Notes from the visit to a supplier of greenhouse spraying plants. They sell growers the headland pump, pipework and hose, and want a self-propelled, hose-fed spray cart to complete the set. Growers are tired of walking in the spray.

They would take 300 a year, at a middle price. Our shop cuts, folds, welds and turns metal. At that volume, press tools and large injection moulds won't pay.

The cart drives out along a row by itself, comes home and stops there unattended.

- Aisles are 600 mm clear, on soft, freshly worked soil. Overall length is at most 1.4 m, for the headland turn. Pipes cross at 1.8 m.
- Dry mass is 83 kg with hose and batteries, because two people lift it over a pipe rail.
- The hose is theirs: 100 m of 8.5 x 14 mm, with G1/4 ends. It must not be dragged across the drip lines.
- Their pump gives up to 4 MPa. They want 3 MPa at the nozzles and at least 5 l/min in all.
- The spray must cover a band at least 750 mm tall, starting no higher than 800 mm, on the left, the right or both. Growers want to aim each nozzle by hand, 30 degrees up or down, and to wet the undersides of leaves.
- Speed is 0.5 m/s out and 0.7 m/s home.
- Supply is 24 V, to suit their chargers. One charge lasts 2.5 hours at an average of 200 W.
- If it touches something on the way out, it must stop, pushing with no more than 100 N.
- With flat batteries, one person must be able to push it away without tools or opening covers.

Everything gets wet with spray chemicals, and mud is normal.

# The design

**Where the hose lives**

The hose decides the layout. Full, it holds 5.7 litres (57 mm² x 100 m) and weighs nearly 20 kg. A drum at the headland would keep that weight off the cart, but the cart would then drag the hose over the drip lines. So the drum rides on the cart, lays the hose down on the way out and picks it up on the way home.

A drum lying flat would be low, but its 470 mm flanges would leave only 65 mm to the plants on each side before any cover goes on. I stand it upright between two side plates 206 mm apart. It has a 180 mm core and 184 mm between flanges. Nine layers of twelve turns, at a mean radius of 153 mm, hold 104 m. The drum is welded aluminium, to save mass.

The side plates are 2.66 mm mild steel, laser-cut, with tabbed cross plates that locate themselves for welding. This suits 300 a year and needs no press tool. The batteries lie low between the axles and slide out through a hatch in the right plate. The mast stands ahead of the nose.

**One motor for wheels and drum**

Fully loaded, I reckon with 92 kg. On soft soil, with a rolling resistance of 0.2, that takes 180 N. A 250 W motor at 3,000 rpm with a 25:1 worm gearbox gives 15.9 N m continuously at 120 rpm. A 13 to 26 tooth chain doubles that at the front axle, which pushes with about 240 N through 260 mm tyres, at up to 0.82 m/s. The rear wheels run free on a fixed axle.

The drum could have its own motor, but its speed would have to follow a winding radius that grows from 97 to 209 mm. Instead, a second chain from the same countershaft drives the drum through a freewheel and a friction clutch. The chain always tries to wind too fast: even on the bare core it offers 0.91 m/s against the cart's 0.82. The clutch slips at about 9.5 N m, so the hose comes in taut, at 98 N on the bare core and 45 N on the full drum. Going out, the freewheel overruns and a sprung pad keeps the drum from spilling.

The price is torque. At the end of the way home, the clutch takes 7.1 N m at the countershaft (9.5 x 18/24) and the wheels about 8.8 N m, as the hose's pull helps them: (180 - 45) x 0.13 / 2. Together that is 15.9 N m, which uses up the continuous rating before any chain losses or softer soil, though the peak is 25 N m. I estimate the average over a shuttle at 11.8 to 13.2 N m.

A self-reversing screw, turned once for every two turns of the drum, lays the hose. Its 29 mm lead moves the guide 14.5 mm a turn, for a 14 mm hose. It needs no motor or switches.

The drive chain pulls with up to 940 N (25 N m on a 26.5 mm radius), 28 mm inboard of the gearbox. Hung from one thin side plate, the gearbox would put 93 N m of tilt into it. A folded steady therefore ties its inner face to the front plate.

**Pushing it with flat batteries**

The motor's spring brake holds 1 N m. Through 25:1 and 2:1 that is 50 N m at the axle, or 385 N at the tyres, so nobody can push against it. The axle sprocket therefore runs free on a bush, and a sliding collar with three hardened pins couples it to the axle. A lever outside, ahead of the nose, draws the pins clear and latches behind a tooth in its gate. Its blade is hard stainless spring strip, bolted on because welding would soften it.

**Stopping**

The front bumper slides 90 mm against two springs, whose force rises from 29 to 83 N. From 0.5 m/s the brake stops the cart in about 30 mm (385 N on 92 kg), plus 25 mm if switching takes 50 ms. With the few millimetres that the switch needs, I expect it well within the 90 mm, if the tyres grip.

At home, a 24 mm stop on the hose meets a flap whose slot is only 20 mm high. The flap swings and a proximity switch sees it leave. Another switch counts the four rim bolts of an idle wheel, one every 204 mm, for distance. The key switch and two stop buttons lie in one circuit, which cuts the motor, sets the brake and shuts the liquid valve.

**Spray that reaches under the leaf**

An air blast would turn the leaves, but a fan of any use would take most of the 200 W. Charging the droplets takes a 5 W supply. Each nozzle sprays through a ring at 4.5 kV, about 12 mm from the earthed tip, so the field is roughly 0.4 kV/mm. The ring sits in the mouth of a polypropylene sleeve, and a flared hood keeps mist off the sleeve. Lances, supply box and frame are bonded, and a conductive strap trails on the soil.

Four tiers, 283 mm apart, stand on two stainless lances, one for each side, and a three-way cock selects left, right or both. Each nozzle turns 45 degrees either way on its stub. Eight 0.7 mm tips pass 6 l/min at 3 MPa. The post is 25 mm square tube, 1.5 mm thick; a 30 N snag on a top nozzle gives it about 38 MPa at the socket's mouth, where the steel yields at about 210. A hard snag can be far stronger, as the wheels push with 240 N; what the post then takes must be worked out before release.

At 2,400 a year the sleeves and hoods earn small injection moulds, and the brass nozzle bodies are investment cast. The two big covers are rotomoulded in HDPE, with 4 mm walls and screw holes that let them grow.

**Wiring, building and service**

The main loom runs in clips along the right side and the plumbing along the left. The O-rings and the hose ends' seals are fluoroelastomer. The three chains run in cases with lids. The nose's stop button and charging socket sit in a roofed pod, with boots and drip loops behind.

The frame is welded and coated first. Gearbox, front axle and lever follow, then traverse and drum, then plumbing, which is tested with water before the hose is wound on. Electrics, wheels, covers and the bench-built mast follow, and the batteries slide in last. Four screws free the hood, and two knobs free the batteries.

**Against the note**

- Aisle: missed. The cart fits only while it runs in the middle. The body is 416 mm wide, but a hose loop at the mast reaches 250 mm left of centre, leaving 50 mm. Nothing steers the cart, and over 100 m a heading 0.03 degrees off uses up the 50 mm. It needs guide rollers; what they can follow, and whether it then runs straight enough on soft soil, is to be tested.
- Length: met, 1,227 mm against 1,400. Height: met, 1,630 mm with the top nozzles aimed fully up, under pipes at 1,800.
- Mass: missed. I estimate 86 kg against 83. With lead batteries, at 17 kg the pair, it would be 95. Two people lift the cart, so a lithium pack of two 4 kg blocks goes in, though it doesn't suit a middle price. The frame must still lose the other 3 kg and what the new parts add; whether it then stays stiff enough is to be checked.
- Hose: met, with room for 104 m against 100, carried and not dragged. The drum's elbow has a G1/4 port for its end.
- Flow: 6 l/min by the tips' rating, against 5. I estimate 3.6 MPa at the pump, of its 4; to be tested.
- Spray band: not shown. The nozzles span 849 mm from 690 mm up, against 750 mm from 800 at most. But to meet at the left plants, 187 mm from the tips, level cones must be 74 degrees wide. The tips' angle must still be specified, and the cover worked out for aimed nozzles too. Side selection and aiming: met, with 45 degrees each way against 30. Wetting under leaves: to be tested.
- Speed: 0.82 m/s at rated motor speed, against 0.5 out and 0.7 home. That leaves 14% for wheel slip on the way home. Slip and motor heating on soft soil are to be tested; if either is too high, gearing or motor must change.
- Supply: met, with two 12.8 V batteries in series. They take the 28.8 V of a common 24 V lead charger; that the growers' own chargers never go above the pack's 29.2 V, nor above the charging socket's 5 A, is to be checked.
- Running time: met by the batteries' rating. 500 Wh (200 W x 2.5 h) is 65% of the lithium pack's nominal 768 Wh. Lead batteries of this size hold 672 Wh, and give less at this rate.
- Bumper: missed, except for what the bow meets head-on, where the springs give at most 83 N. Nothing senses what misses the bow and touches the covers, the mast or its hoses. A sprung hoop with a switch must stand ahead of them all; that hoop and bow together stay under 100 N, and that the hoop ignores leaves and keeps out of the spray, is to be tested. Hits at one corner, where the guides add friction, and stopping on wet soil are to be tested. Nothing senses an obstacle behind the cart on the way home; there are only the rear stop button and the key switch. A second bumper must go on behind, clear of the hose. From 0.7 m/s it has to slide well over 94 mm (59 braking, 35 switching), as the braked front wheels lose load on the way home; whether the 173 mm that the length leaves are enough is to be tested.
- Stopping at home: to be tested at full speed.
- Pushing by hand: missed. It needs no tools or opened covers, but on soft soil it still takes about 180 N. Toward home, the hose must be gathered by hand; further out, the freewheel grips and the hose has to drag the drum's clutch round, which adds 45 to 98 N. The drum needs a release outside the covers; whether one person then manages is to be tested.
- Wet and mud: to be tested. There is no seal between hood and lower shell, so water drips through and out of the open bottom. The motor, its brake, the contactor and the valve's coil have no sealing class yet; they need one, or drip covers.
- Price: not costed, and the lithium pack puts a middle price in doubt. The cart must be costed at 300 a year, and the buyer asked what he calls middle.

The parts below are drawn without the guide rollers, the hoop, the rear bumper, the drum's release, the sealing or drip covers for the electrics and the lighter frame. No cart goes out before it has them all and they have passed their tests.

design.py (build123d, millimetres) builds the pieces and their assembly, and ends with product, the parts list, where each made piece names the folder of its shop programs. Its other words: bodies: what moves as one, the first standing still; joins: how the copies of a body hold; joints: a tree, each at 0 in the pose drawn; stops: copies that meet at the end of a range; couples: gears, screws, belts and cables; followers: pushed along until they touch; rolls: how it runs on the floor; springs: their two ends; cables: drawn only; order: each copy with the way it comes from, and how far; show: about six seconds of the product at work; along: threaded on before the wire is fixed; pushed: stays until it is moved on; in_place: wound, tied or threaded where it sits; limbs: a latch, tab or flap that bends as part of its piece; yearly: how many are made in a year; spec: the ratings, loads, sizes and flows of such a product; turn: leaves its place by turning; aside: pushed off its place meanwhile; drives: what moves each axis. Part 1 of 6:

FILE: design.py
"""Hose-fed greenhouse spray cart. x is to the right, y along the aisle from the rear (hose end) axle, z up."""
import collections
import copy
import functools
import math

from build123d import *


SIDES = (-1, 1)  # left, right
PLATE, SHEET, SKIN = 2.66, 1.52, 1.21  # the three sheet gauges
BEND_R = {PLATE: 3, SHEET: 2, SKIN: 1.5}
G14, G18 = (13.157, 1.337), (9.728, 0.907)  # pipe threads G1/4 and G1/8: diameter, pitch
CLINCH = {4: (5.4, 7.9, 2), 5: (6.4, 8.7, 2), 6: (8.7, 11, 4)}  # self-clinching nuts: hole, body, height
CLIP = {8: (7.6, 0.8, 3.2), 12: (11.5, 1, 3.3), 18: (17, 1.2, 3.9), 20: (19, 1.2, 4), 25: (23.9, 1.2, 4.4)}  # DIN 471: groove, thickness, lugs
RIVET_NUT = (9, 10, 0.5, 14)  # M6 with a low head: hole, head, its height, length
WASHER_8, WASHER_10, WASHER_12, SHIM, ROD_SHIM, WELD_NUT = (8.4, 16, 1.6), (10.5, 20, 2), (13, 24, 2.5), (20, 28, 1), (12, 18, 1), (6, 14, 10)  # bore, outside, height
KEY = {4: (4, 2.5, 1.8), 6: (6, 3.5, 2.8), 8: (7, 4, 3.3)}  # DIN 6885 by width: height, depth in the shaft, depth in the hub
CHAIN_08B, CHAIN_06B = (12.7, 8.51, 7.75, 11.8, 7.2), (9.525, 6.35, 5.72, 8.26, 5.3)  # pitch, roller, inner width, plate height, tooth width

# Wheels
TYRE_D, TYRE_W, TYRE_BLOCKS, TREAD_DEPTH = 260, 85, 32, 3.5
RIM_D, RIM_W, RIM_BOLT_CIRCLE, WHEEL_HUB = 100, 55, 78, 75
TRACK, AXLE_Z, AXLE_D = 315, TYRE_D / 2, 20
WHEELBASE = 520
HUB_IN, HUB_OUT, AXLE_END = (TRACK - WHEEL_HUB) / 2, (TRACK + WHEEL_HUB) / 2, 200
REAR_AXLE_D, WHEEL_FIT, WHEEL_CLIP = 25, 19.96, HUB_OUT + SHIM[2]  # shims under the circlips set the end play

# Frame
INSIDE = 103  # half the width between the side plates
OUTSIDE = INSIDE + PLATE
FRAME_REAR, FRAME_CHIN = -85, 120
FRAME_FRONT, FRAME_FLOOR, FRAME_DECK, FRAME_NOSE = 672, 85, 378, 140
SHELF_Z, SHELF_REAR = 278, -136
TUBE, TUBE_WALL = 25, 1.5
OUTRIGGERS, OUTRIGGER_Z = (150, 450), 292
TAB_L, TAB_PLAY, REAR_TABS, FRONT_TABS, CONSOLE_TABS = 20, 0.2, (150, 215), (200, 340), (-28, 28)  # they locate the cross plates in the side plates for welding
SHELL_SCREW_Z, HOOD_SCREW_Z, LOOM_CLIP_Z, UPRIGHT_W = 365, 505, 441, 32
TRAY_Y, TRAY_TOP, TRAY_SCREWS, TRAY_SCREW_Z = (0, 404), 107, (70, 335), 95
BATTERY, BATTERY_Y, STRAP_W, STRAP_FOOT, STRAP_GAP, BUFFER = (175, 166, 125), 202, 40, 20, 4.5, (15, 100, 8)  # 12.8 V 30 Ah lithium blocks, which slide under the strap's pads; the buffers reach to the side plates
HATCH_Y, HATCH_TOP, BATTERY_BAR, BAR_NUTS = (154, 378), 262, (48, 15), [(138, 205), (392, 205)]  # between the tyres and under the shell; the bar that shuts it on each side: height and flanges
STRAP_PAD, BAR_PAD, BAR_PADS, BOOT = (40, 40, 6), (25, 25, 20), (181, 285), (18, 12, 4.5)  # a terminal's boot: diameter, height and its lead's height
PORT_Z, PORT_PITCH, CONTACTOR_Y, FUSE_Y, TEE_Y, TEE_PITCH = 335, 40, 310, 225, 298, 24  # contactor and fuse on the right, valve string on the left

# Reel and traverse
REEL, REEL_D, REEL_CORE, REEL_HALF, REEL_WIRE, FLANGE_T, CORE_T = (265, 500), 470, 180, 92, 5, 3.42, 1.9
REEL_HOLES, REEL_HOLE_D, REEL_HOLE_R, WINDOW_W, WINDOW_ARC, EDGE_TRIM = 6, 60, 160, 40, (-12, 60), (1.5, 6.5)  # degrees from the port; the trim's wall and reach
PORT_EXTENSION, ELBOW, HOSE_CLIP_TURN, HOSE_CLIP = 20, (19, 24.5, 14.5), 75, (1, 12, 14, 13)  # the elbow's square, height and port; the clip's band, width, screw's offset and bore
PORT_BOSS_D, PORT_BOSS_TOP, PORT_BOSS_FACE, PORT_BOSS_ENDS = 36, 32, 24, (-11.5, 24)  # its seal face's height and width; its ends, along the shaft from the port
PORT_BORE, PORT_MOUTH, PORT_DEPTH, PORT_SEALS, PORT_GROOVE = 7, 10, 12, 7.5, (28.2, 2.65)  # G1/4 port to ISO 1179-1; the grooves squeeze O-rings 25 x 2 by 20%
BOSS_SCREW, BOSS_THREAD, KEY_NOTCH, BONDED_SEAL = 18.5, 12, 14, (13.74, 16.2, 20.57, 2.03, 0.3)  # the seal's lip, ring inside and outside, thickness, and how far the lip stands out
REEL_SHAFT_D, REEL_SHOULDERS, REEL_ENDS, REEL_BORE, REEL_BORE_DEPTH, REEL_PORT_X = 25, (-123, 119), (-178, 180), 10.5, 116, -66
HOSE_D, HOSE_BEND, HOSE_TURNS, HOSE_LAYERS = 14, 42, 13, 8
SWIVEL_L, SWIVEL_W, SWIVEL_PORT, SWIVEL_STAY, SWIVEL_EAR, SWIVEL_SEALS, STAY_BUSH, PINION_L = 26, 32, 28, 72, 9, 8.5, 13, 25
SWIVEL_X = REEL_SHOULDERS[0] - PINION_L - 0.2 - SWIVEL_L / 2
CLUTCH_D, CLUTCH_T, CLUTCH_SPIGOT, LINING_T = 70, 6.5, 32, 3
CLUTCH_SPRINGS, CLUTCH_SPRING_H = 7, 1.95  # in series, 2.3 high when free: 600 N over 2.45 mm, so the clutch slips at 9.5 N m, and at 6 after 1 mm of wear
PAD_AT, PAD_D, PAD_PROUD, LEAF_SCREWS, LEAF_W = (339, 426), 24, 5, (56, 72), 20
SCREW_D, SCREW_ROOT, SCREW_LEAD, SCREW_GROOVE, SCREW_LEADS, SCREW_JOURNAL, SCREW_Z = 20, 14, 29, 5, 6, 12, 372
APEX = SCREW_LEAD * SCREW_LEADS / 2  # where the grooves meet, each way from the middle
TRAVEL = APEX - 2  # the blade swings over just short of it
RELIEF_D, RELIEF_L, RELIEF_BACK, RELIEF_FLOOR = 3.2, 6.4, 2.9, 6.2  # takes the inner tip off each apex
FOLLOWER_D, BLADE_T, BLADE_L, BLADE_ANGLE, KEEPER_SCREWS = 14.5, 3.4, 16.4, 30, ((9, 9), (-9, -9))
ROD_D, ROD_BACK, CARRIAGE_W, CARRIAGE_LOW, CARRIAGE_TOP, ROLLER_BAR = 12, 45, 28, 18, 32, (50, 25, 15)
CARRIAGE_X = -SCREW_LEAD  # where the hose leaves
ROLLER_D, ROLLER_L, ROLLER_GAP = 16, 50, 15
OUTLET_X, OUTLET_Y = 88, -126
HOLD_DOWN_D, SILL_Z, SILL_PIN, CRADLE, CRADLE_SCREW_X = 20, 294, 8, (75.5, 20, 302), 50  # the sill roller carries the hose clear of the shell; its cradle's half length, width and top
HOSE_Z = SILL_Z + (HOLD_DOWN_D + HOSE_D) / 2
HOLD_DOWN = (-74, HOSE_Z + (HOLD_DOWN_D + HOSE_D) / 2)  # keeps the hose off the flap when the drum is low
FLAP_PIVOT, FLAP_Y, FLAP_HALF, FLAP_TONGUE, FLAP_SWING = (-124, 365), -106, 100, 30, 10
FLAP_SLOT, FLAP_VANE, HOSE_STOP = (182, 20), 17, (24, 30)  # the stop on the hose's far end swings the flap
FLAP_EAR, FLAP_ANCHOR, FLAP_SPRING = (-89, 406), (-30, 406), (1, 10, 24, 40)  # wire, outside, coils, free length: it takes 14 N at the slot to trip the flap
CHAIN_SLACK = 0.4


def centres(chain, links, teeth):
    """The distance between two sprockets on which a chain of so many links lies with a little slack."""
    small, large = (chain[0] / 2 / math.sin(math.pi / n) for n in teeth)
    distance = chain[0] * (links - sum(teeth) / 2) / 2
    for _ in range(9):
        a = math.asin((small - large) / distance)
        distance = chain[0] * (links - teeth[0] * (0.5 + a / math.pi) - teeth[1] * (0.5 - a / math.pi)) / 2 / math.cos(a)
    return distance - CHAIN_SLACK


def meeting(a, from_a, b, from_b):
    """The point at these distances from a and b, to the right of the line from a to b."""
    line = Vector(b) - Vector(a)
    angle = math.degrees(math.acos((from_a**2 + line.length**2 - from_b**2) / (2 * from_a * line.length)))
    return tuple(Vector(a) + line.normalized().rotate(Axis.Z, -angle) * from_a)[:2]


# Drive: chain, links, teeth of the driver and of the driven wheel
DRIVE, WIND, TIMING = (CHAIN_08B, 52, (13, 26)), (CHAIN_08B, 80, (18, 24)), (CHAIN_06B, 84, (15, 30))
FRONT_AXLE = (WHEELBASE, AXLE_Z)
COUNTER = meeting(FRONT_AXLE, centres(*DRIVE), REEL, centres(*WIND))
SCREW = (REEL[0] - math.sqrt(centres(*TIMING) ** 2 - (REEL[1] - SCREW_Z) ** 2), SCREW_Z)
ROD = (SCREW[0] - ROD_BACK, SCREW_Z)
COUNTER_D, COUNTER_HUBS, GEAR_HUB = 18, (0.5, 142), (28.5, 106.5)
DRIVE_X, TIMING_X, WIND_X = COUNTER_HUBS[0] + CHAIN_08B[4] / 2, REEL_SHOULDERS[0] - CHAIN_06B[4] / 2, REEL_SHOULDERS[1] + CLUTCH_T + LINING_T + CHAIN_08B[4] / 2
GEAR_W, GEAR_OFFSET, GEAR_SPIGOT, GEAR_BOLT_CIRCLE, MOTOR_D, MOTOR_TOP = 71, 40, 60, 75, 76, 235  # size 040 worm gearbox
IDLER_D, IDLER_RACE, IDLER_W, IDLER_BASE, IDLER_JOURNAL, IDLER_TRAVEL = 24, 15.8, 6, (18, 21.3), (12, 9.2), 30  # a bearing 6901 on a stud in a slot runs between the plates of each 08B chain and tensions it
STEADY_X, STEADY_Z, STEADY_BOLTS = INSIDE - GEAR_W, (262, 368), ((52, 280), (52, 350))
HOUSING_D, HOUSING_T, HOUSING_SPIGOT, HOUSING_BOLT_CIRCLE, BEARING_D, HOUSING_DEPTH = 86, 5, 54, 73, 47, 14  # for bearings 6204 and 6005
AXLE_SPROCKET_T, DOG_CIRCLE, DOG_PIN, DOG_D, DOG_HUB, DOG_L, DOG_SHIFT = 6.35, 52, 8, 72, 36, 42, 9.5
DOG_RIM, DOG_SPRING, DOG_SPRING_L, SPRING_SEAT = (56, 5), (2, 32, 5, 72), 40, (27, 38, 3)  # the spring's wire, outside, coils and free length; the seat's sleeve and flange
DOG_FACE = DRIVE_X + AXLE_SPROCKET_T / 2 - 12 - 1.3  # the collar lies against the circlip beside the sprocket's bush
SEAT_END = DOG_FACE - DOG_L - DOG_SPRING_L - SPRING_SEAT[2]
LEVER_AT, LEVER_Y, LEVER_L, LEVER_W, LEVER_LEAN, LEVER_SWING = (-34, 172), 738, 290, (22, 16), 16, 14  # the free-wheel lever stands ahead of the nose, leaning to the left while the cart drives
FORK_T, FORK_FLAT, FORK_HALF, FORK_BOLTS = 4.76, 3, 28, 16
LEVER_HUB_T, LEVER_BOLTS, LEVER_EYE, LEVER_ROOT, LEVER_FLEX = 6.35, 19, (20, 32), 36, 3  # the blade is bolted on, as a weld would soften it; its eye clears the hub's weld
GATE_Z, GATE_TOOTH, GATE_LIFT, GATE_BAR = 286, 3.2, 5, 12  # 18 N at the knob lift the blade over the tooth, and 30 lay it on the guard bar; 100 N then give 760 MPa, of 965
BLADE_Y = LEVER_Y + LEVER_HUB_T

# Chain cases. On the two shafts: the radii, and the holes in tray and lid. The posts stand on the line between them, on the face at x.
# The idler: the sprockets' teeth, and how far along the strand it stands, on the left of that line (+) or on its right (-).
Case = collections.namedtuple("Case", "shafts radii tray lid posts x side depth idler")
DRIVE_CASE = Case((FRONT_AXLE, COUNTER), (65, 44), (26, 46), (DOG_D + 6, 0), (85, 135), STEADY_X - PLATE, -1, 30, (DRIVE[2][::-1], -110))
WIND_CASE = Case((COUNTER, REEL), (52, 62), (42, HOUSING_D + 2), (0, CLUTCH_D + 6), (92, 285), OUTSIDE, 1, 30, (WIND[2], -125))
TIMING_CASE = Case((REEL, SCREW), (56, 56), (HOUSING_D + 2, 26), (40, 0), (105, 200), -OUTSIDE, -1, 20, None)
CASES, CASE_FOOT, SPACER_STUD = (DRIVE_CASE, WIND_CASE, TIMING_CASE), 10, 6

# Bumper and switches
BUMPER_X, BUMPER_Z, BUMPER_Y, BUMPER_HALF, BUMPER_TRAVEL = 80, 235, 995, 190, 90  # from its outward speed of 0.5 m/s the braked cart stops within 60
GUIDE_D, GUIDE_HOLE, GUIDE_BORE, GUIDE_BACK, GUIDE_FRONT, GUIDE_FLANGE, COLLAR_D, COLLAR_L = 18, 18.25, 14, 31, 90, 1, 30, 10
BUMPER_SPRING = (1.6, 25, 15, 230)  # wire, outside, coils, free length
SENSORS = {"wheel": (0, AXLE_Z + RIM_BOLT_CIRCLE / 2), "reel": (REEL[0] - 128, REEL[1] - 96), "flap": (FLAP_Y - FLAP_VANE + 6, 298),
           "bumper": (FRAME_FRONT - GUIDE_BACK - GUIDE_FLANGE - COLLAR_L / 2, BUMPER_Z)}  # M12 proximity switches
REEL_SENSOR_GAP = 3  # 1.5 to 4.5 with the drum's float and run-out; its factor-1 switch is sure of the aluminium flange to 4.8

# Shells
WALL = 4
SHELL_HALF, SHELL_REAR, SHELL_LOW, SHELL_HIGH = 208, -150, 256, 580
SHELL_BOW, SHELL_CORNER, SHELL_RIM, SHELL_FOOT = (18, 12), 58, 10, 7
SHELL_FRONT, SHELL_WAIST, SHELL_DROP = 712, 470, (55, 175)
SIDE_PANEL = (199, 110, 490, 310, 420)  # its floor's x, from and to in y, from and to in z
BOSS_W, BOSS_LOW, BOSS_TOP, BOSS_OUT = 276, 258, 340, 14
SLOT_L, SLOT_H, SLOT_Z = 236, 28, 307
GAUGE_Z, GAUGE_HOLE, GAUGE_SCREW_CIRCLE, FITTING_X, FITTING_Z = 510, 52, 62, 81, 404
GAUGE_BACK, GAUGE_NECK, GAUGE_THREAD, GAUGE_TIP, GAUGE_SEAL = 20.5, (14, 8), 11, (5, 2), (5.2, 9.5, 1.5)  # the case behind the shell's face; flats, G1/4 stem and washer to EN 837-1
GAUGE_UNION, HOOD_NOTCH = (17, 17, 29), 44  # the capillary's nut: flats, height, and length with its ferrule; the hood's skirt passes over it
NOSE_POD = (-18, 100, 304, 454, 38)  # from and to in x and z, and how far it stands out: it roofs the stop button and the charging socket, ahead of what drips off the hood
STOP_AT, CHARGE_AT, STOP_TRAVEL, OUTLETS = (62, 422), (62, 356), 5, (135, 400)  # these two in the pod; the riser hose and the mast's socket beside it
STOP_BACK, SOCKET_BACK, REAR_BOOT = (21, 47), (15, 20), (1.5, 6, 8, 1)  # diameter and depth behind the shell's face; their boots' wall, room for the terminals, spout and stretch
HOOD_HALF, HOOD_REAR, HOOD_TOP = 191, -108, 764
HOOD_FRONT, HOOD_LOW, HOOD_DIMPLE = 692, 450, 184
HOOD_BOW, HOOD_CORNER, HOOD_SHOULDER, HOOD_FOOT = (12, 6), 92, 62, 7
HOOD_TUMBLE = ((450, 0), (560, 2), (670, 9), (780, 23))  # at each height, how far the walls lean in
HOOD_APEX, HOOD_ARCH = 170, (900, 1500)  # the crown's highest place, and its radii across and along
BROW, BROW_ARCH, BROW_EDGE, LIP_FLARE, LIP_EDGE = 15, 1000, 20, 15, 6
HANDLE_D, HANDLE_WALL, HANDLE_X, HANDLE_Y, HANDLE_TOP = 19, 1.6, 133, -110, 645
HANDLE_BEND, HANDLE_REACH, HANDLE_BOW = 32, 96, 7
HANDLE_SEAT, HANDLE_PIN, HANDLE_PLAY = 420, 8.5, 0.25  # an M8 bolt enters each leg and presses on its far wall

# Keypad, across and up its slope
PANEL_SLOPE = 35
PANEL = Plane(Location((0, -28, 711), (PANEL_SLOPE, 0, 0)))
WINDOW, KEYPAD, OVERLAY_T = (224, 100, 20), (236, 126, 22), 0.3
GASKET, GASKET_GAP, SEAL, SEAL_GAP = (2, 9), 1.3, (6, 6, 24), 4.5  # foam: thickness and width, and what it is squeezed to; the seal's opening drains the well
KEY_DECK = PANEL.offset(-WALL - SEAL_GAP - OVERLAY_T - SHEET)  # the underside of the keypad plate
DECK = KEY_DECK.offset(-GASKET_GAP)  # the top of the console's tray
KEYS = {"white": ((-76, 24), (-25, -18), (25, -18)), "blue": ((-6, 24), (35, 24), (76, 24)), "yellow": ((-76, -18), (76, -18))}
KEY_D, LAMP_HOLE, LAMPS = 24, 4, ((-41, 35), (-41, 25), (-41, 15))
CONSOLE_HALF, CONSOLE_DEPTH, CONSOLE_DRAINS, KEYPAD_SCREWS, STANDOFF_L = 48, 62, (60, -38), (85, 57), 8
KEY_BOARD, KEY_BOARD_HOLES = (196, 84), ((-92, -37), (92, -37), (-92, 3), (92, 3), (0, 2), (-24, 37), (55, 37))
MAIN_BOARD, MAIN_BOARD_HOLES, BOARD_T = (196, 84), [(x, s * 36) for x in (-92, -30, 30, 92) for s in SIDES], 1.6
TERMINALS = {"plus": (82.4, 22), "minus": (89.6, 22), "motor": (56, 0), "control": (18, 33), "charge": (3, 33), "key": (-10, 33), "stop": (-20, 33), "rear stop": (-15, 22), "brake": (-42, 33), "mast": (-56, 33), "valve": (-70, 33),
             "wheel": (19, -33), "reel": (7, -33), "flap": (-5, -33), "right bumper": (-17, -33), "keypad": (-50, -33), "left bumper": (-74, -33)}  # on the controller
KEYPAD_PINS = ("+5V", *(f"KEY{n}" for n in range(8, 0, -1)), "LAMP1", "LAMP2", "LAMP3", "GND")
LOOM_HOLE = (0, -36, 35)  # up the slope, below the deck, diameter; its grommets are packed with duct putty
POWER_BOWS = {"plus": (-11, [(56, 12)], 60), "minus": (-11, [(48, 26)], 66), "motor": (-16, [], 94)}  # these leads bow under the keypad: how far below the deck, by which corners, and at which x they join the loom
P_CLIP = (16, 1.4, 12, 16)  # bundle, band, width, stud's offset

# Mast
POST_Y, POST_TOP = 770, 1512
SOCKET, SOCKET_WALL, SOCKET_Z, SOCKET_SCREWS, ARM_Z = 30, 2, (150, 290), (185, 262), (172, BUMPER_Z)
LANCE_X, LANCE_PITCH, LANCE_D, LANCE_WALL, LANCE_TOP = -16, 20, 13, 1.5, 1560
CLAMP_Z, CLAMP_T, CLAMP_BACK, CAP_T = (525, 1118), 18, 26, 13
LANCE_Y, LANCE_LOW = 845, CLAMP_Z[0] + CLAMP_T / 2 + 2
TIERS = tuple(690 + 283 * k for k in range(4))
AIM = {-1: (-15, -15, 12, 12), 1: (-5, -10, 3, 15)}  # degrees above level, from the lowest nozzle up
AIM_RANGE, AIM_PIN, AIM_PIN_R, STUB_D, STUB_REACH, BARREL_L, BARREL_D, NECK = 45, 3, 8.5, 12, 30, 22, 20, 14
SLEEVE_D, SLEEVE_MOUTH, SLEEVE_L, NOZZLE_WALL, ELECTRODE = 43, 46, 78, 2, (42, 5)
BEAD, BARB_L, SLEEVE_FLOOR, NECK_SPIGOT, TIP_L, ORIFICE = 0.42, 1.2, 3, 13, 66, 0.7  # eight tips pass 6 l/min at 30 bar, with the pump at 36
SLEEVE_DRAIN, BELL_DRAIN, STUB_FLATS, TAB = (4.6, 25), (4, 32), 10, (2.8, 0.5, 14)  # width and half angle; diameter and place; across flats; the electrode's tab
NECK_FLANGE = (38, 2, 12.5)  # the black disc behind each sleeve: diameter, thickness, and the flat that leaves the drain open
NECK_PEG, SLEEVE_PLAY, SLEEVE_WASHER, SLEEVE_NIP = (4, 2.5, 14), 0.4, (13, 20, 2), 0.4  # the peg's diameter, height and place; the tip squeezes a rubber washer on the sleeve's floor by 20%
SLEEVE_GATE = (11.2, -14.4)  # on the back of the sleeve's floor, beside the drain and beyond the flange's flat, where its vestige stands free
BELL_FROM, BELL_TO, BELL_D, PLUG_AT = 17, 75, 80, 10
BOX_AT, BOX_HALF, BOX_DEPTH, BOX_LOW, BOX_HIGH, BOX_SLOPE = (0, 690, 990), 50, 62, -110, 84, (30, 58)
BOX_KNOB, MODULE_SCREWS, BRACKET_SCREWS, BOX_GLANDS = (20, -35), (29, -12, -38), (24, -68), (25, 45)
BOX_VISOR, BOX_EAR, BOX_EARTH, BRACKET_SLOT, BRACKET_EARTH = (10, 19), (32, 30), (-40, -95), (14, 893, 12, 3), 16  # the last is down the bracket's slope
SWITCH_X, BOX_LAMPS, GUARD = 14, (-20, -10), (70, 36)
BRACKET_HALF, BRACKET_Z, BRACKET_BOLTS = 31, (940, 868, 814, 768), (796, 778)
COCK_AT, COCK_LOW, HOLDER_W, HOLDER_EDGE, HOLDER_BOLTS = (-58, 697, 843), 23, 26, 8, [(-40, 777), (-40, 799)]
EARTH_AT, EARTH_STRAP = (45, 203), (20, 3)  # on the front plate; the strap trails on the soil
TIES, TIE = (1352, 1490), (1.2, 3.6)  # cable ties on the lances: heights; thickness and width

LOW = (Align.CENTER, Align.CENTER, Align.MIN)
HIGH = (Align.CENTER, Align.CENTER, Align.MAX)
X, Y, Z = Vector(1, 0, 0), Vector(0, 1, 0), Vector(0, 0, 1)


# ---------------------------------------------------------------- Sketches and places


def on(point, way, x_dir=None):
    """The place at a point whose z points that way."""
    return Plane(point, x_dir or (X if abs(Vector(way).normalized().X) < 0.9 else Z), way).location


def across(x, axis, side=1):
    """A place on a transverse axis (y, z), with its x up."""
    return on((x, *axis), X * side)


def polar(centre, diameter, angles):
    return [(centre[0] + diameter / 2 * math.cos(math.radians(a)), centre[1] + diameter / 2 * math.sin(math.radians(a))) for a in angles]


def polygon(points, radius=0.0):
    face = Face(Wire.make_polygon([Vector(p) for p in points]))
    face = face if face.normal_at().Z > 0 else -face
    return face.fillet_2d(radius, face.vertices()) if radius else face


def strip(points, thickness):
    """The section of a folded sheet: one face runs through the points, the metal lies to its left."""
    points = [Vector(p) for p in points]
    ways = [(b - a).normalized() for a, b in zip(points, points[1:])]
    pairs = list(zip(ways[:1] + ways, ways + ways[-1:]))
    others = [p + Z.cross(u + v) * thickness / (1 + u.dot(v)) for p, (u, v) in zip(points, pairs)]
    face = polygon(points + others[::-1])
    for near, far, (u, v) in list(zip(points, others, pairs))[1:-1]:
        for corner, outer in ((near, u.cross(v).Z > 0), (far, u.cross(v).Z < 0)):
            face = face.fillet_2d(BEND_R[thickness] + thickness * outer, [face.vertices().sort_by_distance(corner)[0]])
    return face


def stepped(start, outside, inside=(), edge=0.5):
    """Half the section of a turned piece, as (radius, z). Each step is (diameter, the z at which it ends); both ends are chamfered."""
    def side(steps, way):
        points = [p for (d, z), (_, before) in zip(steps, [(0, start), *steps]) for p in ((d / 2, before), (d / 2, z))]
        (r0, z0), (r1, z1) = points[0], points[-1]
        first = [(r0 - way * edge, z0), (r0, z0 + edge)] if r0 and edge else [(r0, z0)]
        last = [(r1, z1 - edge), (r1 - way * edge, z1)] if r1 and edge else [(r1, z1)]
        return first + points[1:-1] + last
    return side(outside, 1) + side(inside or [(0, outside[-1][1])], -1)[::-1]


def half(section):
    return Plane.XZ * polygon(section)


def clip_groove(d, shaft, face, side):
    """The two steps of a circlip's groove that lies beyond face, toward side."""
    low, high = sorted((face, face + side * (CLIP[d][1] + 0.1)))
    return [(shaft, low), (CLIP[d][0], high)]


def blind_thread(d, pitch, depth):
    """Half the section of a blind tapped hole that runs down from z = 0, with the drill's run-out and point."""
    core, floor = round(d - pitch, 1) / 2, depth + 2 * pitch
    return half([(0, 0), (d / 2, 0), (d / 2, -depth), (core, -depth), (core, -floor), (0, -floor - 0.6 * core)])


def keyway(width, length, shaft, z):
    """A keyway's floor on the +x side of a shaft along z."""
    r, straight = width / 2, (length - width) / 2
    ends = [Edge.make_three_point_arc((s * straight, -s * r), (s * (straight + r), 0), (s * straight, s * r)) for s in SIDES]
    flanks = [Edge.make_line((-straight, s * r), (straight, s * r)) for s in SIDES]
    return on((shaft / 2 - KEY[width][1], 0, z), X) * Face(Wire(ends + flanks))


def hub_bore(d, width):
    """A bore with its keyway toward +x."""
    top = d / 2 + KEY[width][2]
    return Face(Wire.make_circle(d / 2)) + polygon([(0, -width / 2), (top, -width / 2), (top, width / 2), (0, width / 2)])


def bowed(half_width, rear, front, bow, corner, inset=0.0):
    """A plan whose ends and sides bow outward, with round corners, drawn in by inset."""
    x, y, mid = half_width - bow[1], (front - rear) / 2 - bow[0], (rear + front) / 2
    end, side = (x**2 + bow[0] ** 2) / (2 * bow[0]), (y**2 + bow[1] ** 2) / (2 * bow[1])
    tip = meeting((0, y + bow[0] - end), end - inset, (half_width - side, 0), side - inset)
    tips = [(sx * tip[0], mid + sy * tip[1]) for sx, sy in ((-1, -1), (1, -1), (1, 1), (-1, 1))]
    crests = [(0, rear + inset), (half_width - inset, mid), (0, front - inset), (inset - half_width, mid)]
    face = Face(Wire([Edge.make_three_point_arc(*arc) for arc in zip(tips, crests, tips[1:] + tips[:1])]))
    return face.fillet_2d(corner - inset, face.vertices())


def post_holes(case):
    """(y, z) of a chain case's two posts."""
    first, second = (Vector(shaft) for shaft in case.shafts)
    return [tuple(first + (second - first).normalized() * distance)[:2] for distance in case.posts]


def idler_slot(case):
    """(y, z) of the idler's axis on a new chain, and at the inner end of its slot."""
    (first, second), (teeth, along) = (Vector(shaft) for shaft in case.shafts), case.idler
    r1, r2 = (CHAIN_08B[0] / 2 / math.sin(math.pi / n) for n in teeth)
    out = (second - first).normalized().rotate(Axis.Z, math.copysign(math.degrees(math.acos((r1 - r2) / (second - first).length)), along))
    start = first + out * (r1 + (CHAIN_08B[1] + IDLER_D) / 2) + out.cross(Z) * along
    return [tuple(start - out * d)[:2] for d in (0, IDLER_TRAVEL)]


def slot_between(a, b, width):
    return Face(Wire([Edge.make_line(a, b)]).offset_2d(width / 2))


def deck_point(v, w):
    """(y, z) of a point v up the keypad's slope and w above the deck."""
    return tuple(DECK.from_local_coords((0, v, w)))[1:]


# ---------------------------------------------------------------- Standard parts


def make_cap_screw(d, length):
    head, socket = {4: (7, 3), 5: (8.5, 4), 6: (10, 5)}[d]
    with BuildPart() as screw:
        revolve(half(stepped(-length, [(d, 0), (head, d)])), Axis.Z)
        with BuildSketch(Plane.XY.offset(d)):
            RegularPolygon(socket / 2, 6, major_radius=False)
        extrude(amount=-0.55 * d, mode=Mode.SUBTRACT)
    return screw.part


def make_button_screw(d, length):
    head, high, socket = {3: (5.7, 1.65, 2), 4: (7.6, 2.2, 2.5), 5: (9.5, 2.75, 3), 6: (10.5, 3.3, 4)}[d]
    with BuildPart() as screw:
        with BuildSketch(Plane.XZ):
            with BuildLine():
                Polyline((0.4 * d, high), (0, high), (0, -length), (0.4 * d, -length), (d / 2, 0.1 * d - length), (d / 2, 0), (head / 2, 0), (head / 2, 0.15 * high))
                RadiusArc((head / 2, 0.15 * high), (0.4 * d, high), -0.55 * head)
            make_face()
        revolve(axis=Axis.Z)
        with BuildSketch(Plane.XY.offset(high)):
            RegularPolygon(socket / 2, 6, major_radius=False)
        extrude(amount=-0.6 * high, mode=Mode.SUBTRACT)
    return screw.part


def make_tapping_screw():
    with BuildPart() as screw:
        revolve(half(stepped(-9.5, [(2.9, 0), (5.6, 2.4)], edge=0.7)), Axis.Z)
        with Locations((0, 0, 2.4)):
            for turn in (0, 90):
                Box(3, 0.7, 2.6, rotation=(0, 0, turn), mode=Mode.SUBTRACT)
    return screw.part


def make_hex_bolt(d, length):
    flats, high = {5: (8, 3.5), 6: (10, 4), 8: (13, 5.3)}[d]
    with BuildPart() as bolt:
        with BuildSketch():
            RegularPolygon(flats / 2, 6, major_radius=False)
        extrude(amount=high)
        revolve(half(stepped(-length, [(d, 1)])), Axis.Z)
    return bolt.part


def make_set_screw(d, length):
    with BuildPart() as screw:
        revolve(half(stepped(-length, [(d, 0)])), Axis.Z)
        with BuildSketch():
            RegularPolygon(d / 4, 6, major_radius=False)
        extrude(amount=-0.45 * length, mode=Mode.SUBTRACT)
    return screw.part


def make_nut(d, flats, high):
    with BuildPart() as nut:
        with BuildSketch():
            RegularPolygon(flats / 2, 6, major_radius=False)
            Circle(d / 2, mode=Mode.SUBTRACT)
        extrude(amount=high)
    return nut.part


def make_ring(bore, outside, high, edge=0.0):
    with BuildPart() as ring:
        revolve(half(stepped(0, [(outside, high)], [(bore, high)] if bore else (), edge)), Axis.Z)
    return ring.part


def make_clinch_nut(d):
    hole, body, high = CLINCH[d]
    with BuildPart() as nut:
        revolve(half(stepped(-0.9, [(hole, 0), (body, high)], [(d, high)], 0)), Axis.Z)
    return nut.part


def make_rivet_nut():
    hole, head, high, length = RIVET_NUT
    with BuildPart() as nut:
        revolve(half(stepped(-length, [(hole, 0), (head, high)], [(6, high)], 0)), Axis.Z)
    return nut.part


def make_circlip(d):
    groove, thick, lug = CLIP[d]
    with BuildPart() as clip:
        with BuildSketch():
            with Locations((0.4, 0)):
                Circle(groove / 2 + 0.5 * lug)
            with Locations(*[(-groove / 2 - lug / 2 + 0.6, s * 3.2) for s in SIDES]):
                Circle(lug / 2)
                Circle(0.8, mode=Mode.SUBTRACT)
            Circle(groove / 2, mode=Mode.SUBTRACT)
            Rectangle(d, 2.2, align=(Align.MAX, Align.CENTER), mode=Mode.SUBTRACT)
        extrude(amount=thick)
    return clip.part


def make_key(width, length):
    with BuildPart() as key:
        with BuildSketch():
            SlotOverall(length, width)
        extrude(amount=KEY[width][0])
        chamfer(key.edges().filter_by(Plane.XY), 0.3)
    return key.part


def make_o_ring(bore, cord):
    with BuildPart() as ring:
        Torus((bore + cord) / 2, cord / 2)
    return ring.part


def make_shoulder_screw(length):
    with BuildPart() as screw:
        revolve(half(stepped(-11, [(6, -2.6), (4.6, 0), (8, length), (13, length + 5.5)])), Axis.Z)
        with BuildSketch(Plane.XY.offset(length + 5.5)):
            RegularPolygon(2, 6, major_radius=False)
        extrude(amount=-3.3, mode=Mode.SUBTRACT)
    return screw.part


def make_knob(d, hub, high, stud, lobes):
    """A hand knob with an M6 stud."""
    with BuildPart() as knob:
        with BuildSketch(Plane.XY.offset(hub)):
            Circle(d / 2)
            with PolarLocations(d / 2 + d / lobes * 0.45, lobes):
                Circle(d / lobes, mode=Mode.SUBTRACT)
        extrude(amount=high - hub)
        revolve(half(stepped(-stud, [(6, 0), (12, high + 0.6)])), Axis.Z)
    return knob.part


def make_grommet(hole, bore, panel, flange):
    with BuildPart() as grommet:
        revolve(half(stepped(-2, [(hole + 3, 0), (hole, panel), (flange, panel + 2)], [(bore, panel + 2)], 0.8)), Axis.Z)
    return grommet.part


def make_gland():
    with BuildPart() as gland:
        with BuildSketch():
            RegularPolygon(7.5, 6, major_radius=False)
        extrude(amount=3.5)
        revolve(half(stepped(-8, [(12, 5.5), (16.7, 22)], edge=1)), Axis.Z)
        Cylinder(3, 60, mode=Mode.SUBTRACT)
    return gland.part


def make_standoff(length):
    """Hexagonal, M5, male and female."""
    with BuildPart() as standoff:
        with BuildSketch():
            RegularPolygon(4, 6, major_radius=False)
        extrude(amount=length)
        Cylinder(2.5, SPACER_STUD, align=HIGH)
        with Locations((0, 0, length)):
            Cylinder(2.5, 8, align=HIGH, mode=Mode.SUBTRACT)
    return standoff.part


def make_p_clip():
    """Its barbed stud goes through the panel at the origin, and the bundle runs along y on the -x side."""
    bundle, band, width, offset = P_CLIP
    with BuildPart() as clip:
        with BuildSketch(Plane.XZ):
            with Locations((-offset, 0)):
                Rectangle(offset + width / 2, 2 * band, align=Align.MIN)
            with Locations((-offset, bundle / 2 + band + 0.05)):
                Circle(bundle / 2 + band)
                Circle(bundle / 2, mode=Mode.SUBTRACT)
        extrude(amount=width / 2, both=True)
        revolve(half(stepped(-PLATE - 4, [(CLINCH[5][0] + 0.6, -PLATE - 0.1), (CLINCH[5][0] - 0.1, 1)], edge=0.8)), Axis.Z)
    return clip.part


def make_tube_plug():
    with BuildPart() as plug:
        with BuildSketch():
            RectangleRounded(TUBE, TUBE, 3)
        extrude(amount=3)
        with BuildSketch():
            RectangleRounded(TUBE - 2 * TUBE_WALL + 0.08, TUBE - 2 * TUBE_WALL + 0.08, 3 - TUBE_WALL)
            RectangleRounded(TUBE - 7, TUBE - 7, 1, mode=Mode.SUBTRACT)
        extrude(amount=-12)
    return plug.part


def make_round_plug():
    with BuildPart() as plug:
        revolve(half(stepped(-12, [(HANDLE_D - 2 * HANDLE_WALL + 0.08, 0), (HANDLE_D, 4)], [(HANDLE_D - 7, 0), (0, 4)], 1)), Axis.Z)
    return plug.part


def make_hose_nipple():
    """The brass half of a crimped G1/4 hose end."""
    with BuildPart() as nipple:
        with BuildSketch():
            RegularPolygon(8.5, 6, major_radius=False)
        extrude(amount=9)
        revolve(half(stepped(-8, [(G14[0], 0), (8.5, 27)])), Axis.Z)
        Cylinder(3, 60, mode=Mode.SUBTRACT)
    return nipple.part


def make_hose_ferrule():
    with BuildPart() as ferrule:
        revolve(half(stepped(9, [(17, 14), (16, 16), (17, 22), (16, 24), (17, 29)], [(8.5, 11), (HOSE_D + 0.4, 29)], 0.3)), Axis.Z)
    return ferrule.part


def make_sensor():
    """A proximity switch M12 x 1 that looks along -z from its nose at z = 0."""
    with BuildPart() as sensor:
        revolve(half(stepped(0, [(10.5, 0.8), (12, 44), (9, 50)], edge=0.3)), Axis.Z)
    return sensor.part


# ---------------------------------------------------------------- Frame

HOUSING_BOLTS = {FRONT_AXLE: (90, 210, 330), REEL: (270, 30, 150)}
BUSH_D, BUSH_FLANGE, BUSH_T, BUSH_BOLT_CIRCLE = 22, 48, 5, 37
GEAR_BOLTS, BUSH_BOLTS = polar(COUNTER, GEAR_BOLT_CIRCLE, (45, 135, 225, 315)), polar(SCREW, BUSH_BOLT_CIRCLE, (90, 270))
PLATE_NUTS = [p for axis, angles in HOUSING_BOLTS.items() for p in polar(axis, HOUSING_BOLT_CIRCLE, angles)]
STAY = (REEL[0] + SWIVEL_STAY, REEL[1])
PORTS = {y: [(y, PORT_Z + s * PORT_PITCH / 2) for s in SIDES] for y in (CONTACTOR_Y, FUSE_Y)}
TEE_HOLES = [(TEE_Y + s * TEE_PITCH / 2, PORT_Z + PORT_PITCH / 2) for s in SIDES]
LEAF_HOLES = [(PAD_AT[0] + dy, PAD_AT[1]) for dy in LEAF_SCREWS]
LOOM_AT, RODS = deck_point(*LOOM_HOLE[:2]), (ROD, FLAP_PIVOT, HOLD_DOWN)
FITTING_NUTS = {-1: BUSH_BOLTS + TEE_HOLES + LEAF_HOLES + post_holes(TIMING_CASE) + [FLAP_ANCHOR], 1: BUSH_BOLTS + PORTS[CONTACTOR_Y] + PORTS[FUSE_Y] + post_holes(WIND_CASE)}
GEAR_OPENING = {GEAR_SPIGOT + 0.3: [COUNTER], 6.6: GEAR_BOLTS}


def make_side_plate():
    """Flat, with y of the cart along x and z along y. Left and right are alike."""
    ear, (idler_y, idler_z) = FLAP_PIVOT[0] - 12, idler_slot(WIND_CASE)[0]
    with BuildPart() as plate:
        with BuildSketch():
            add(polygon([(FRAME_REAR - 3, FRAME_CHIN - 2), (-20, FRAME_FLOOR), (590, FRAME_FLOOR), (FRAME_FRONT + 3, FRAME_NOSE - 6), (FRAME_FRONT + 3, FRAME_DECK),
                         (idler_y + 14, FRAME_DECK), (idler_y + 14, idler_z + 14), (idler_y - 60, idler_z + 14), (REEL[0] + 70, REEL[1] + 52), (REEL[0] - 50, REEL[1] + 52), (80, 440), (25, 470), (25, 625),
                         deck_point(KEYPAD[1] / 2, -CONSOLE_DEPTH - 5), deck_point(KEYPAD[1] / 2, 0), deck_point(-KEYPAD[1] / 2, 0),
                         (FRAME_REAR, HANDLE_SEAT), (ear, HANDLE_SEAT), (ear, SHELF_Z - 10), (FRAME_REAR - 3, 240)], 6))
            for window in ([(35, 165), (120, 165), (120, 380), (55, 380), (35, 340)],
                           [(-55, 185), (-18, 185), (5, 215), (5, 255), (-55, 255)], [(-55, 450), (-5, 450), (-5, 600), (-52, 600)],
                           [(470, 200), (615, 200), (615, 258), (470, 258)]):
                add(polygon(window, 14), mode=Mode.SUBTRACT)
            add(polygon([(y, z) for y, z in zip(HATCH_Y + HATCH_Y[::-1], (TRAY_TOP, TRAY_TOP, HATCH_TOP, HATCH_TOP))], 6), mode=Mode.SUBTRACT)  # the batteries slide out here
            add(slot_between(*idler_slot(WIND_CASE), 8.5), mode=Mode.SUBTRACT)
            with Locations(*[(y, OUTRIGGER_Z) for y in OUTRIGGERS]):
                RectangleRounded(TUBE + TAB_PLAY, TUBE + TAB_PLAY, 2 * TUBE_WALL, mode=Mode.SUBTRACT)
            with Locations(*[(FRAME_REAR + SHEET - 5, z) for z in REAR_TABS], *[(FRAME_FRONT - PLATE + 5, z) for z in FRONT_TABS]):
                Rectangle(10, TAB_L + TAB_PLAY, mode=Mode.SUBTRACT)
            with Locations(*[Location(deck_point(v, -CONSOLE_DEPTH), PANEL_SLOPE) for v in CONSOLE_TABS]):
                Rectangle(TAB_L + TAB_PLAY, PLATE + TAB_PLAY, align=(Align.CENTER, Align.MIN), mode=Mode.SUBTRACT)
            with Locations((ROD[0], SCREW_Z - 54)):
                RectangleRounded(ROLLER_BAR[1] + 10, 80, 4, mode=Mode.SUBTRACT)  # the carriage's rollers pass through here
            with Locations(FRONT_AXLE):
                Rectangle(AXLE_D + 4, 60, align=(Align.CENTER, Align.MAX), mode=Mode.SUBTRACT)  # the axle goes in from below
            holes = {HOUSING_SPIGOT + 0.3: HOUSING_BOLTS, REAR_AXLE_D + 0.3: [(0, AXLE_Z)], BUSH_D + 0.3: [SCREW], ROD_D + 0.3: RODS, PAD_D + 0.5: [PAD_AT],
                     LOOM_HOLE[2]: [LOOM_AT], CLINCH[6][0]: PLATE_NUTS + BAR_NUTS, CLINCH[5][0]: sorted({*FITTING_NUTS[-1], *FITTING_NUTS[1]}),
                     6.6: [STAY, *((y, TRAY_SCREW_Z) for y in TRAY_SCREWS)], 12: SENSORS.values()}  # the last are tapped M12 x 1
            for d, places in (*holes.items(), *GEAR_OPENING.items()):
                with Locations(*places):
                    Circle(d / 2, mode=Mode.SUBTRACT)
        extrude(amount=PLATE)
    return plate.part


def make_rear_plate():
    """The underbody's rear face. Its shelf carries the outlet rollers, and the slot in it stops the flap both ways."""
    swing, ahead = math.radians(FLAP_SWING), FLAP_Y - FLAP_PIVOT[0]
    reach = (FLAP_PIVOT[1] - SHELF_Z + SHEET) * math.tan(swing) + ahead / math.cos(swing) - ahead
    with BuildPart() as plate:
        extrude(Plane.YZ * strip([(-25, FRAME_FLOOR + 6), (FRAME_REAR + SHEET, FRAME_CHIN + 2), (FRAME_REAR + SHEET, SHELF_Z), (SHELF_REAR, SHELF_Z)], SHEET), INSIDE, both=True)
        with Locations(*[(0, FRAME_REAR + SHEET / 2, z) for z in REAR_TABS]):
            Box(2 * OUTSIDE, SHEET, TAB_L)
        with BuildSketch(Plane.XY.offset(SHELF_Z)):
            with Locations(*[(s * OUTLET_X, OUTLET_Y) for s in SIDES]):
                Circle(3.3)
            with Locations(*[(s * CRADLE_SCREW_X, OUTLET_Y) for s in SIDES]):
                Circle(2.75)
            with Locations((0, FLAP_Y - PLATE)):
                Rectangle(FLAP_TONGUE + 6, PLATE + reach, align=(Align.CENTER, Align.MIN))
        extrude(amount=-SHEET, mode=Mode.SUBTRACT)
    return plate.part


def make_front_plate():
    with BuildPart() as plate:
        extrude(Plane.YZ * strip([(620, FRAME_NOSE - 32), (FRAME_FRONT, FRAME_NOSE), (FRAME_FRONT, FRAME_DECK - 4), (FRAME_FRONT - 18, FRAME_DECK - 4)], PLATE), INSIDE, both=True)
        with Locations(*[(0, FRAME_FRONT - PLATE / 2, z) for z in FRONT_TABS]):
            Box(2 * OUTSIDE, PLATE, TAB_L)
        with BuildSketch(Plane.XZ.offset(-FRAME_FRONT)):
            with Locations(*[(s * BUMPER_X, BUMPER_Z) for s in SIDES], LEVER_AT):
                Circle(GUIDE_HOLE / 2)
            with Locations(*[(0, z) for z in ARM_Z]):
                Circle(3)  # vents the mast's arms
            with Locations(*STEADY_BOLTS):
                Circle(3.5)
            with Locations(EARTH_AT):
                Circle(CLINCH[6][0] / 2)
        extrude(amount=PLATE, mode=Mode.SUBTRACT)
    return plate.part


def make_console_tray():
    """Holds the controller, between the side plates. z = 0 is the deck."""
    wide = KEYPAD[1] / 2
    with BuildPart() as tray:
        extrude(Plane.YZ * strip([(wide, 0), (CONSOLE_HALF - SHEET, 0), (CONSOLE_HALF - SHEET, SHEET - CONSOLE_DEPTH), (SHEET - CONSOLE_HALF, SHEET - CONSOLE_DEPTH),
                                  (SHEET - CONSOLE_HALF, 0), (-wide, 0)], SHEET), INSIDE, both=True)
        with Locations(*[(0, v, -CONSOLE_DEPTH) for v in CONSOLE_TABS]):
            Box(2 * OUTSIDE, TAB_L, SHEET, align=LOW)
        with Locations(*[(s * CONSOLE_DRAINS[0], CONSOLE_DRAINS[1], -CONSOLE_DEPTH) for s in SIDES]):
            Cylinder(3, 4 * SHEET, mode=Mode.SUBTRACT)
        with GridLocations(2 * KEYPAD_SCREWS[0], 2 * KEYPAD_SCREWS[1], 2, 2):
            Cylinder(CLINCH[4][0] / 2, 4 * SHEET, mode=Mode.SUBTRACT)
        with Locations(*[(x, y, -CONSOLE_DEPTH) for x, y in MAIN_BOARD_HOLES]):
            Cylinder(2.1, 4 * SHEET, mode=Mode.SUBTRACT)
    return tray.part


def make_square_tube(side, wall, length):
    with BuildPart() as tube:
        with BuildSketch():
            RectangleRounded(side, side, 2 * wall)
            RectangleRounded(side - 2 * wall, side - 2 * wall, wall, mode=Mode.SUBTRACT)
        extrude(amount=length)
    return tube.part


COVER_SPACER, COVER_PAD = (5.3, 8, 6), (8.2, 18, 2.5)  # the screws clamp the spacers; the shells float between washers and rubber pads
UPRIGHT_X, UPRIGHT_TOP_X = SIDE_PANEL[0] - COVER_SPACER[2], HOOD_DIMPLE - COVER_SPACER[2]
OUTRIGGER_L, ARM_L, CROSS_HALF = UPRIGHT_X - PLATE - INSIDE, POST_Y + 0.5 - SOCKET / 2 - FRAME_FRONT, HANDLE_X + 23


def make_outrigger():
    return make_square_tube(TUBE, TUBE_WALL, OUTRIGGER_L)


def make_upright():
    """Stands on an outrigger's end, and takes one screw of each shell. The middle hole is for a loom clip."""
    inset, foot = UPRIGHT_TOP_X - UPRIGHT_X, OUTRIGGER_Z - UPRIGHT_W / 2
    with BuildPart() as upright:
        extrude(Plane.XZ * strip([(0, foot), (0, 400), (inset, 430), (inset, HOOD_SCREW_Z + 14)], PLATE), UPRIGHT_W / 2, both=True)
        with BuildSketch(Plane.YZ):
            with Locations((0, SHELL_SCREW_Z), (0, LOOM_CLIP_Z), (0, HOOD_SCREW_Z)):
                Circle(CLINCH[5][0] / 2)
            with Locations((0, OUTRIGGER_Z)):
                Circle(2)  # vents the outrigger
        extrude(amount=-30, mode=Mode.SUBTRACT)
    return upright.part


def make_cross_tube():
    """Along z, with x up and the front toward -y. The handle's legs stand in it."""
    with BuildPart() as tube:
        add(make_square_tube(TUBE, TUBE_WALL, 2 * CROSS_HALF).moved(Pos(0, 0, -CROSS_HALF)))
        with Locations(*[(0, 0, s * HANDLE_X) for s in SIDES]):
            Cylinder(HANDLE_D / 2 + HANDLE_PLAY, 2 * TUBE, rotation=(0, 90, 0), mode=Mode.SUBTRACT)
            Cylinder(HANDLE_PIN / 2, TUBE, rotation=(90, 0, 0), align=LOW, mode=Mode.SUBTRACT)
    return tube.part


def make_rail(guides):
    """Backs the front plate behind one of the mast's arms, and holds the guide tubes."""
    with BuildPart() as rail:
        add(make_square_tube(TUBE, TUBE_WALL, 2 * INSIDE).moved(Pos(0, 0, -INSIDE)))
        with Locations(*[(0, 0, x) for x in guides]):
            Cylinder(GUIDE_HOLE / 2, 2 * TUBE, rotation=(90, 0, 0), mode=Mode.SUBTRACT)
    return rail.part


def make_nose_rail():
    return make_rail([s * BUMPER_X for s in SIDES])


def make_lower_rail():
    return make_rail(LEVER_AT[:1])


def make_mast_arm():
    return make_square_tube(TUBE, TUBE_WALL, ARM_L)


def make_mast_socket():
    """Takes a 25 square post."""
    with BuildPart() as socket:
        add(make_square_tube(SOCKET, SOCKET_WALL, SOCKET_Z[1] - SOCKET_Z[0]))
        with Locations(*[(0, SOCKET / 2, z - SOCKET_Z[0]) for z in SOCKET_SCREWS]):
            Cylinder(4.5, 4 * SOCKET_WALL, rotation=(90, 0, 0), mode=Mode.SUBTRACT)
    return socket.part


def make_socket_floor():
    with BuildPart() as floor:
        with BuildSketch():
            RectangleRounded(SOCKET + 8, SOCKET + 8, 5)
            Circle(5, mode=Mode.SUBTRACT)  # drain
        extrude(amount=-PLATE)
    return floor.part

REAR_AXLE_SECTION = stepped(-AXLE_END, [*clip_groove(20, WHEEL_FIT, -WHEEL_CLIP, -1), (WHEEL_FIT, -HUB_IN), (REAR_AXLE_D, HUB_IN), *clip_groove(20, WHEEL_FIT, WHEEL_CLIP, 1), (WHEEL_FIT, AXLE_END)], edge=1)


def make_rear_axle():
    with BuildPart() as axle:
        revolve(half(REAR_AXLE_SECTION), Axis.Z)
    return axle.part


TRAY_HALF = INSIDE - 0.2
STRAP_HOLES = [BATTERY_Y + s * (BATTERY[1] + SHEET + STRAP_FOOT) for s in SIDES]


def make_battery_tray():
    """The belly pan, with its flanges down. z = 0 is its top, which is level with the hatch's sill."""
    wide, high, low = TRAY_HALF, TRAY_SCREW_Z - TRAY_TOP, FRAME_FLOOR - TRAY_TOP
    with BuildPart() as tray:
        extrude(Plane.XZ.offset(-TRAY_Y[0]) * strip([(wide, low), (wide, 0), (-wide, 0), (-wide, low)], SHEET), TRAY_Y[1] - TRAY_Y[0], dir=Y)
        with Locations(*[(0, y, high) for y in TRAY_SCREWS]):
            Cylinder(CLINCH[6][0] / 2, 3 * INSIDE, rotation=(0, 90, 0), mode=Mode.SUBTRACT)
        with Locations(*[(0, y) for y in STRAP_HOLES]):
            Cylinder(CLINCH[6][0] / 2, 4 * SHEET, mode=Mode.SUBTRACT)
        with Locations(*[(s * 70, y) for s in SIDES for y in STRAP_HOLES]):
            Cylinder(4, 4 * SHEET, mode=Mode.SUBTRACT)  # drains
    return tray.part


def make_battery_strap():
    end, high, foot = BATTERY[1] + 0.5, BATTERY[2] + STRAP_GAP, BATTERY[1] + STRAP_FOOT + 14
    with BuildPart() as strap:
        extrude(Plane.YZ * strip([(-foot, 0), (-end, 0), (-end, high), (end, high), (end, 0), (foot, 0)], SHEET), STRAP_W / 2, both=True)
        with Locations(*[(0, y - BATTERY_Y) for y in STRAP_HOLES]):
            Cylinder(3.5, 4 * SHEET, mode=Mode.SUBTRACT)
    return strap.part


def make_battery_buffer():
    with BuildPart() as buffer:
        Box(*BUFFER, align=LOW)
    return buffer.part


def make_battery_bar():
    """Lies on the side plate at z = 0, with y of the cart along y. Its flanges stand in the hatch. The left bar stays bolted on; the right one, on knobs, presses the batteries toward it."""
    (high, flange), (rear, front) = BATTERY_BAR, (y for y, _ in BAR_NUTS)
    with BuildPart() as bar:
        extrude(Plane.XZ.offset(-HATCH_Y[0] - 2) * strip([(high / 2, SHEET - flange), (high / 2, SHEET), (-high / 2, SHEET), (-high / 2, SHEET - flange)], SHEET), HATCH_Y[1] - HATCH_Y[0] - 4, dir=Y)
        with BuildSketch():
            with Locations((0, (rear + front) / 2)):
                SlotCenterToCenter(front - rear, 26, rotation=90)
            with Locations((0, rear), (0, front)):
                Circle(3.5, mode=Mode.SUBTRACT)
        extrude(amount=SHEET)
    return bar.part


def make_pad(size):
    with BuildPart() as pad:
        Box(*size, align=HIGH)
    return pad.part


def make_terminal_boot():
    """It is stretched over the 12 mm terminal, and its lead leaves toward +x."""
    d, high, lead = BOOT
    with BuildPart() as boot:
        Cylinder(d / 2, high, align=LOW)
        fillet(boot.edges().sort_by(Axis.Z)[-1], 2)
        with Locations(on((0, 0, lead), X)):
            Cylinder(4, d, align=LOW)
            Cylinder(2, d, align=LOW, mode=Mode.SUBTRACT)
        Cylinder(5.8, high - 2, align=LOW, mode=Mode.SUBTRACT)
    return boot.part


def make_battery():
    with BuildPart() as battery:
        Box(*BATTERY, align=LOW)
        fillet(battery.edges().filter_by(Axis.Z), 5)
        chamfer(battery.faces().sort_by(Axis.Z)[-1].edges(), 2)
        with Locations(*[(BATTERY[0] / 2 - 18, s * 55, BATTERY[2]) for s in SIDES]):
            Cylinder(6, 6, align=LOW)  # terminals
    return battery.part


# ---------------------------------------------------------------- Wheels


def tyre_section(sunk):
    """Half a tyre's section, with the tread sunk by so much."""
    top, wide, bead = TYRE_D / 2 - sunk, TYRE_W / 2, RIM_D / 2
    flank = [(100, wide - sunk / 3), (top - 16 + sunk / 3, 39.5 - sunk / 2), (top - 8, 31 - sunk / 2), (top - 2, 16)]
    edges = [Edge.make_spline([(r, -z) for r, z in flank] + [(top, 0)] + flank[::-1]), Edge.make_line((bead, -RIM_W / 2), (bead, RIM_W / 2))]
    for s in SIDES:
        edges += [Edge.make_three_point_arc((100, s * flank[0][1]), (79, s * 38), (bead + 12, s * RIM_W / 2)), Edge.make_line((bead + 12, s * RIM_W / 2), (bead, s * RIM_W / 2))]
    return Plane.XZ * Face(Wire(edges))


def make_tyre():
    """Four rows of blocks between zigzag grooves."""
    step = math.pi * (TYRE_D - 2 * TREAD_DEPTH - 8) / TYRE_BLOCKS / 2 - 1.2
    inner = [(-step, 5), (0, -1), (step, 5), (step, 15), (0, 21), (-step, 15)]
    outer = [(-step, 24.5), (0, 18.5), (step, 24.5), (step - 3, 45), (3 - step, 45)]
    with BuildPart(mode=Mode.PRIVATE) as tread:
        revolve(Rot(0, 0, -15) * tyre_section(0), Axis.Z, 30)
    with BuildPart() as tyre:
        revolve(tyre_section(TREAD_DEPTH), Axis.Z)
        blocks = []
        for side, outline, shift in ((1, inner, 0), (-1, inner, 0.5), (1, outer, 0.5), (-1, outer, 0)):
            block = tread.part & Solid.extrude(Plane.YZ.offset(106) * polygon([(u, side * v) for u, v in outline]), X * 30)
            blocks += [copy.deepcopy(block).rotate(Axis.Z, (k + shift) * 360 / TYRE_BLOCKS) for k in range(TYRE_BLOCKS)]
        add(blocks)
        with BuildSketch(Plane.XZ):
            with Locations((91, 0)):
                RectangleRounded(56, 66, 26)
            with Locations((60, 0)):
                Rectangle(24, 30)
        revolve(axis=Axis.Z, mode=Mode.SUBTRACT)
    return tyre.part


def make_rim(driven):
    """A two-part steel rim, its outer side toward +z. A driven one has a keyed hub, an idle one two bearing seats."""
    end, bead, flange = WHEEL_HUB / 2, RIM_D / 2, RIM_W / 2
    with BuildPart() as rim:
        outline = [(24, 2), (bead - 2.5, 2), (bead - 2.5, flange + 2), (bead + 11, flange + 2), (bead + 11, flange), (bead, flange)]
        revolve(half(outline + [(r, -z) for r, z in outline[::-1]]), Axis.Z)
        if driven:
            revolve(half(stepped(-end - (HUB_IN - INSIDE - HOUSING_DEPTH), [(28, 4 - end), (38, -4), (50, 4), (38, end)])), Axis.Z)
            extrude(hub_bore(AXLE_D, 6), WHEEL_HUB, both=True, mode=Mode.SUBTRACT)
        else:
            revolve(half(stepped(1 - end, [(53, end - 1)], [(BEARING_D, 15 - end), (43, end - 15), (BEARING_D, end - 1)])), Axis.Z)
        with BuildSketch():
            with PolarLocations(RIM_BOLT_CIRCLE / 2, 4):
                RegularPolygon(6.5, 6, major_radius=False, rotation=30)
        extrude(amount=10, both=True)
        with Locations(Rot(0, 0, 45) * Pos(bead - 5, 0, 2)):
            Cylinder(4, 34, align=LOW)  # valve
    return rim.part


def make_wheel_bearings():
    """Two bearings 6204 and the spacer between them."""
    end = WHEEL_HUB / 2
    with BuildPart() as bearings:
        revolve(half(stepped(-end, [(28, 1 - end), (BEARING_D, 15 - end), (25, end - 15), (BEARING_D, end - 1), (28, end)], [(AXLE_D, end)], 0.3)), Axis.Z)
    return bearings.part


# ---------------------------------------------------------------- Drive

HOUSING_SECTION = stepped(-PLATE - 2, [(HOUSING_SPIGOT, 0), (HOUSING_D, HOUSING_T), (HOUSING_SPIGOT + 2, HOUSING_DEPTH - PLATE)], [(41, -PLATE), (BEARING_D - 0.02, HOUSING_DEPTH - PLATE)])  # seat N7
HOUSING_HOLES = polar((0, 0), HOUSING_BOLT_CIRCLE, (0, 120, 240))


def make_bearing_housing():
    with BuildPart() as housing:
        revolve(half(HOUSING_SECTION), Axis.Z)
        with Locations(*HOUSING_HOLES):
            Hole(3.3)
    return housing.part


AXLE_SEAT, SPROCKET_FACE = INSIDE + HOUSING_DEPTH, DRIVE_X + AXLE_SPROCKET_T / 2  # the full diameter ends with the bearings
FRONT_AXLE_SECTION = stepped(-AXLE_END, [*clip_groove(20, WHEEL_FIT, -WHEEL_CLIP, -1), (WHEEL_FIT, -AXLE_SEAT), *clip_groove(20, AXLE_D, SEAT_END, -1), *clip_groove(20, AXLE_D, DOG_FACE, 1),
                                         *clip_groove(20, AXLE_D, SPROCKET_FACE + 3, 1), (AXLE_D, AXLE_SEAT), *clip_groove(20, WHEEL_FIT, WHEEL_CLIP, 1), (WHEEL_FIT, AXLE_END)], edge=1)
AXLE_KEYS = [(6, 32, AXLE_D, x) for x in (-TRACK / 2, DOG_FACE - 18, TRACK / 2)]


def make_front_axle():
    with BuildPart() as axle:
        revolve(half(FRONT_AXLE_SECTION), Axis.Z)
        extrude([keyway(*k) for k in AXLE_KEYS], 6, dir=X, mode=Mode.SUBTRACT)
    return axle.part


COUNTER_SECTION = stepped(COUNTER_HUBS[0] - 4, [*clip_groove(18, COUNTER_D, COUNTER_HUBS[0], -1), *clip_groove(18, COUNTER_D, COUNTER_HUBS[1], 1), (COUNTER_D, COUNTER_HUBS[1] + 4)], edge=1)
COUNTER_KEYS = [(6, 20, COUNTER_D, (COUNTER_HUBS[0] + GEAR_HUB[0]) / 2), (6, 32, COUNTER_D, sum(GEAR_HUB) / 2), (6, 20, COUNTER_D, COUNTER_HUBS[1] - 14)]


def make_countershaft():
    with BuildPart() as shaft:
        revolve(half(COUNTER_SECTION), Axis.Z)
        extrude([keyway(*k) for k in COUNTER_KEYS], 6, dir=X, mode=Mode.SUBTRACT)
    return shaft.part
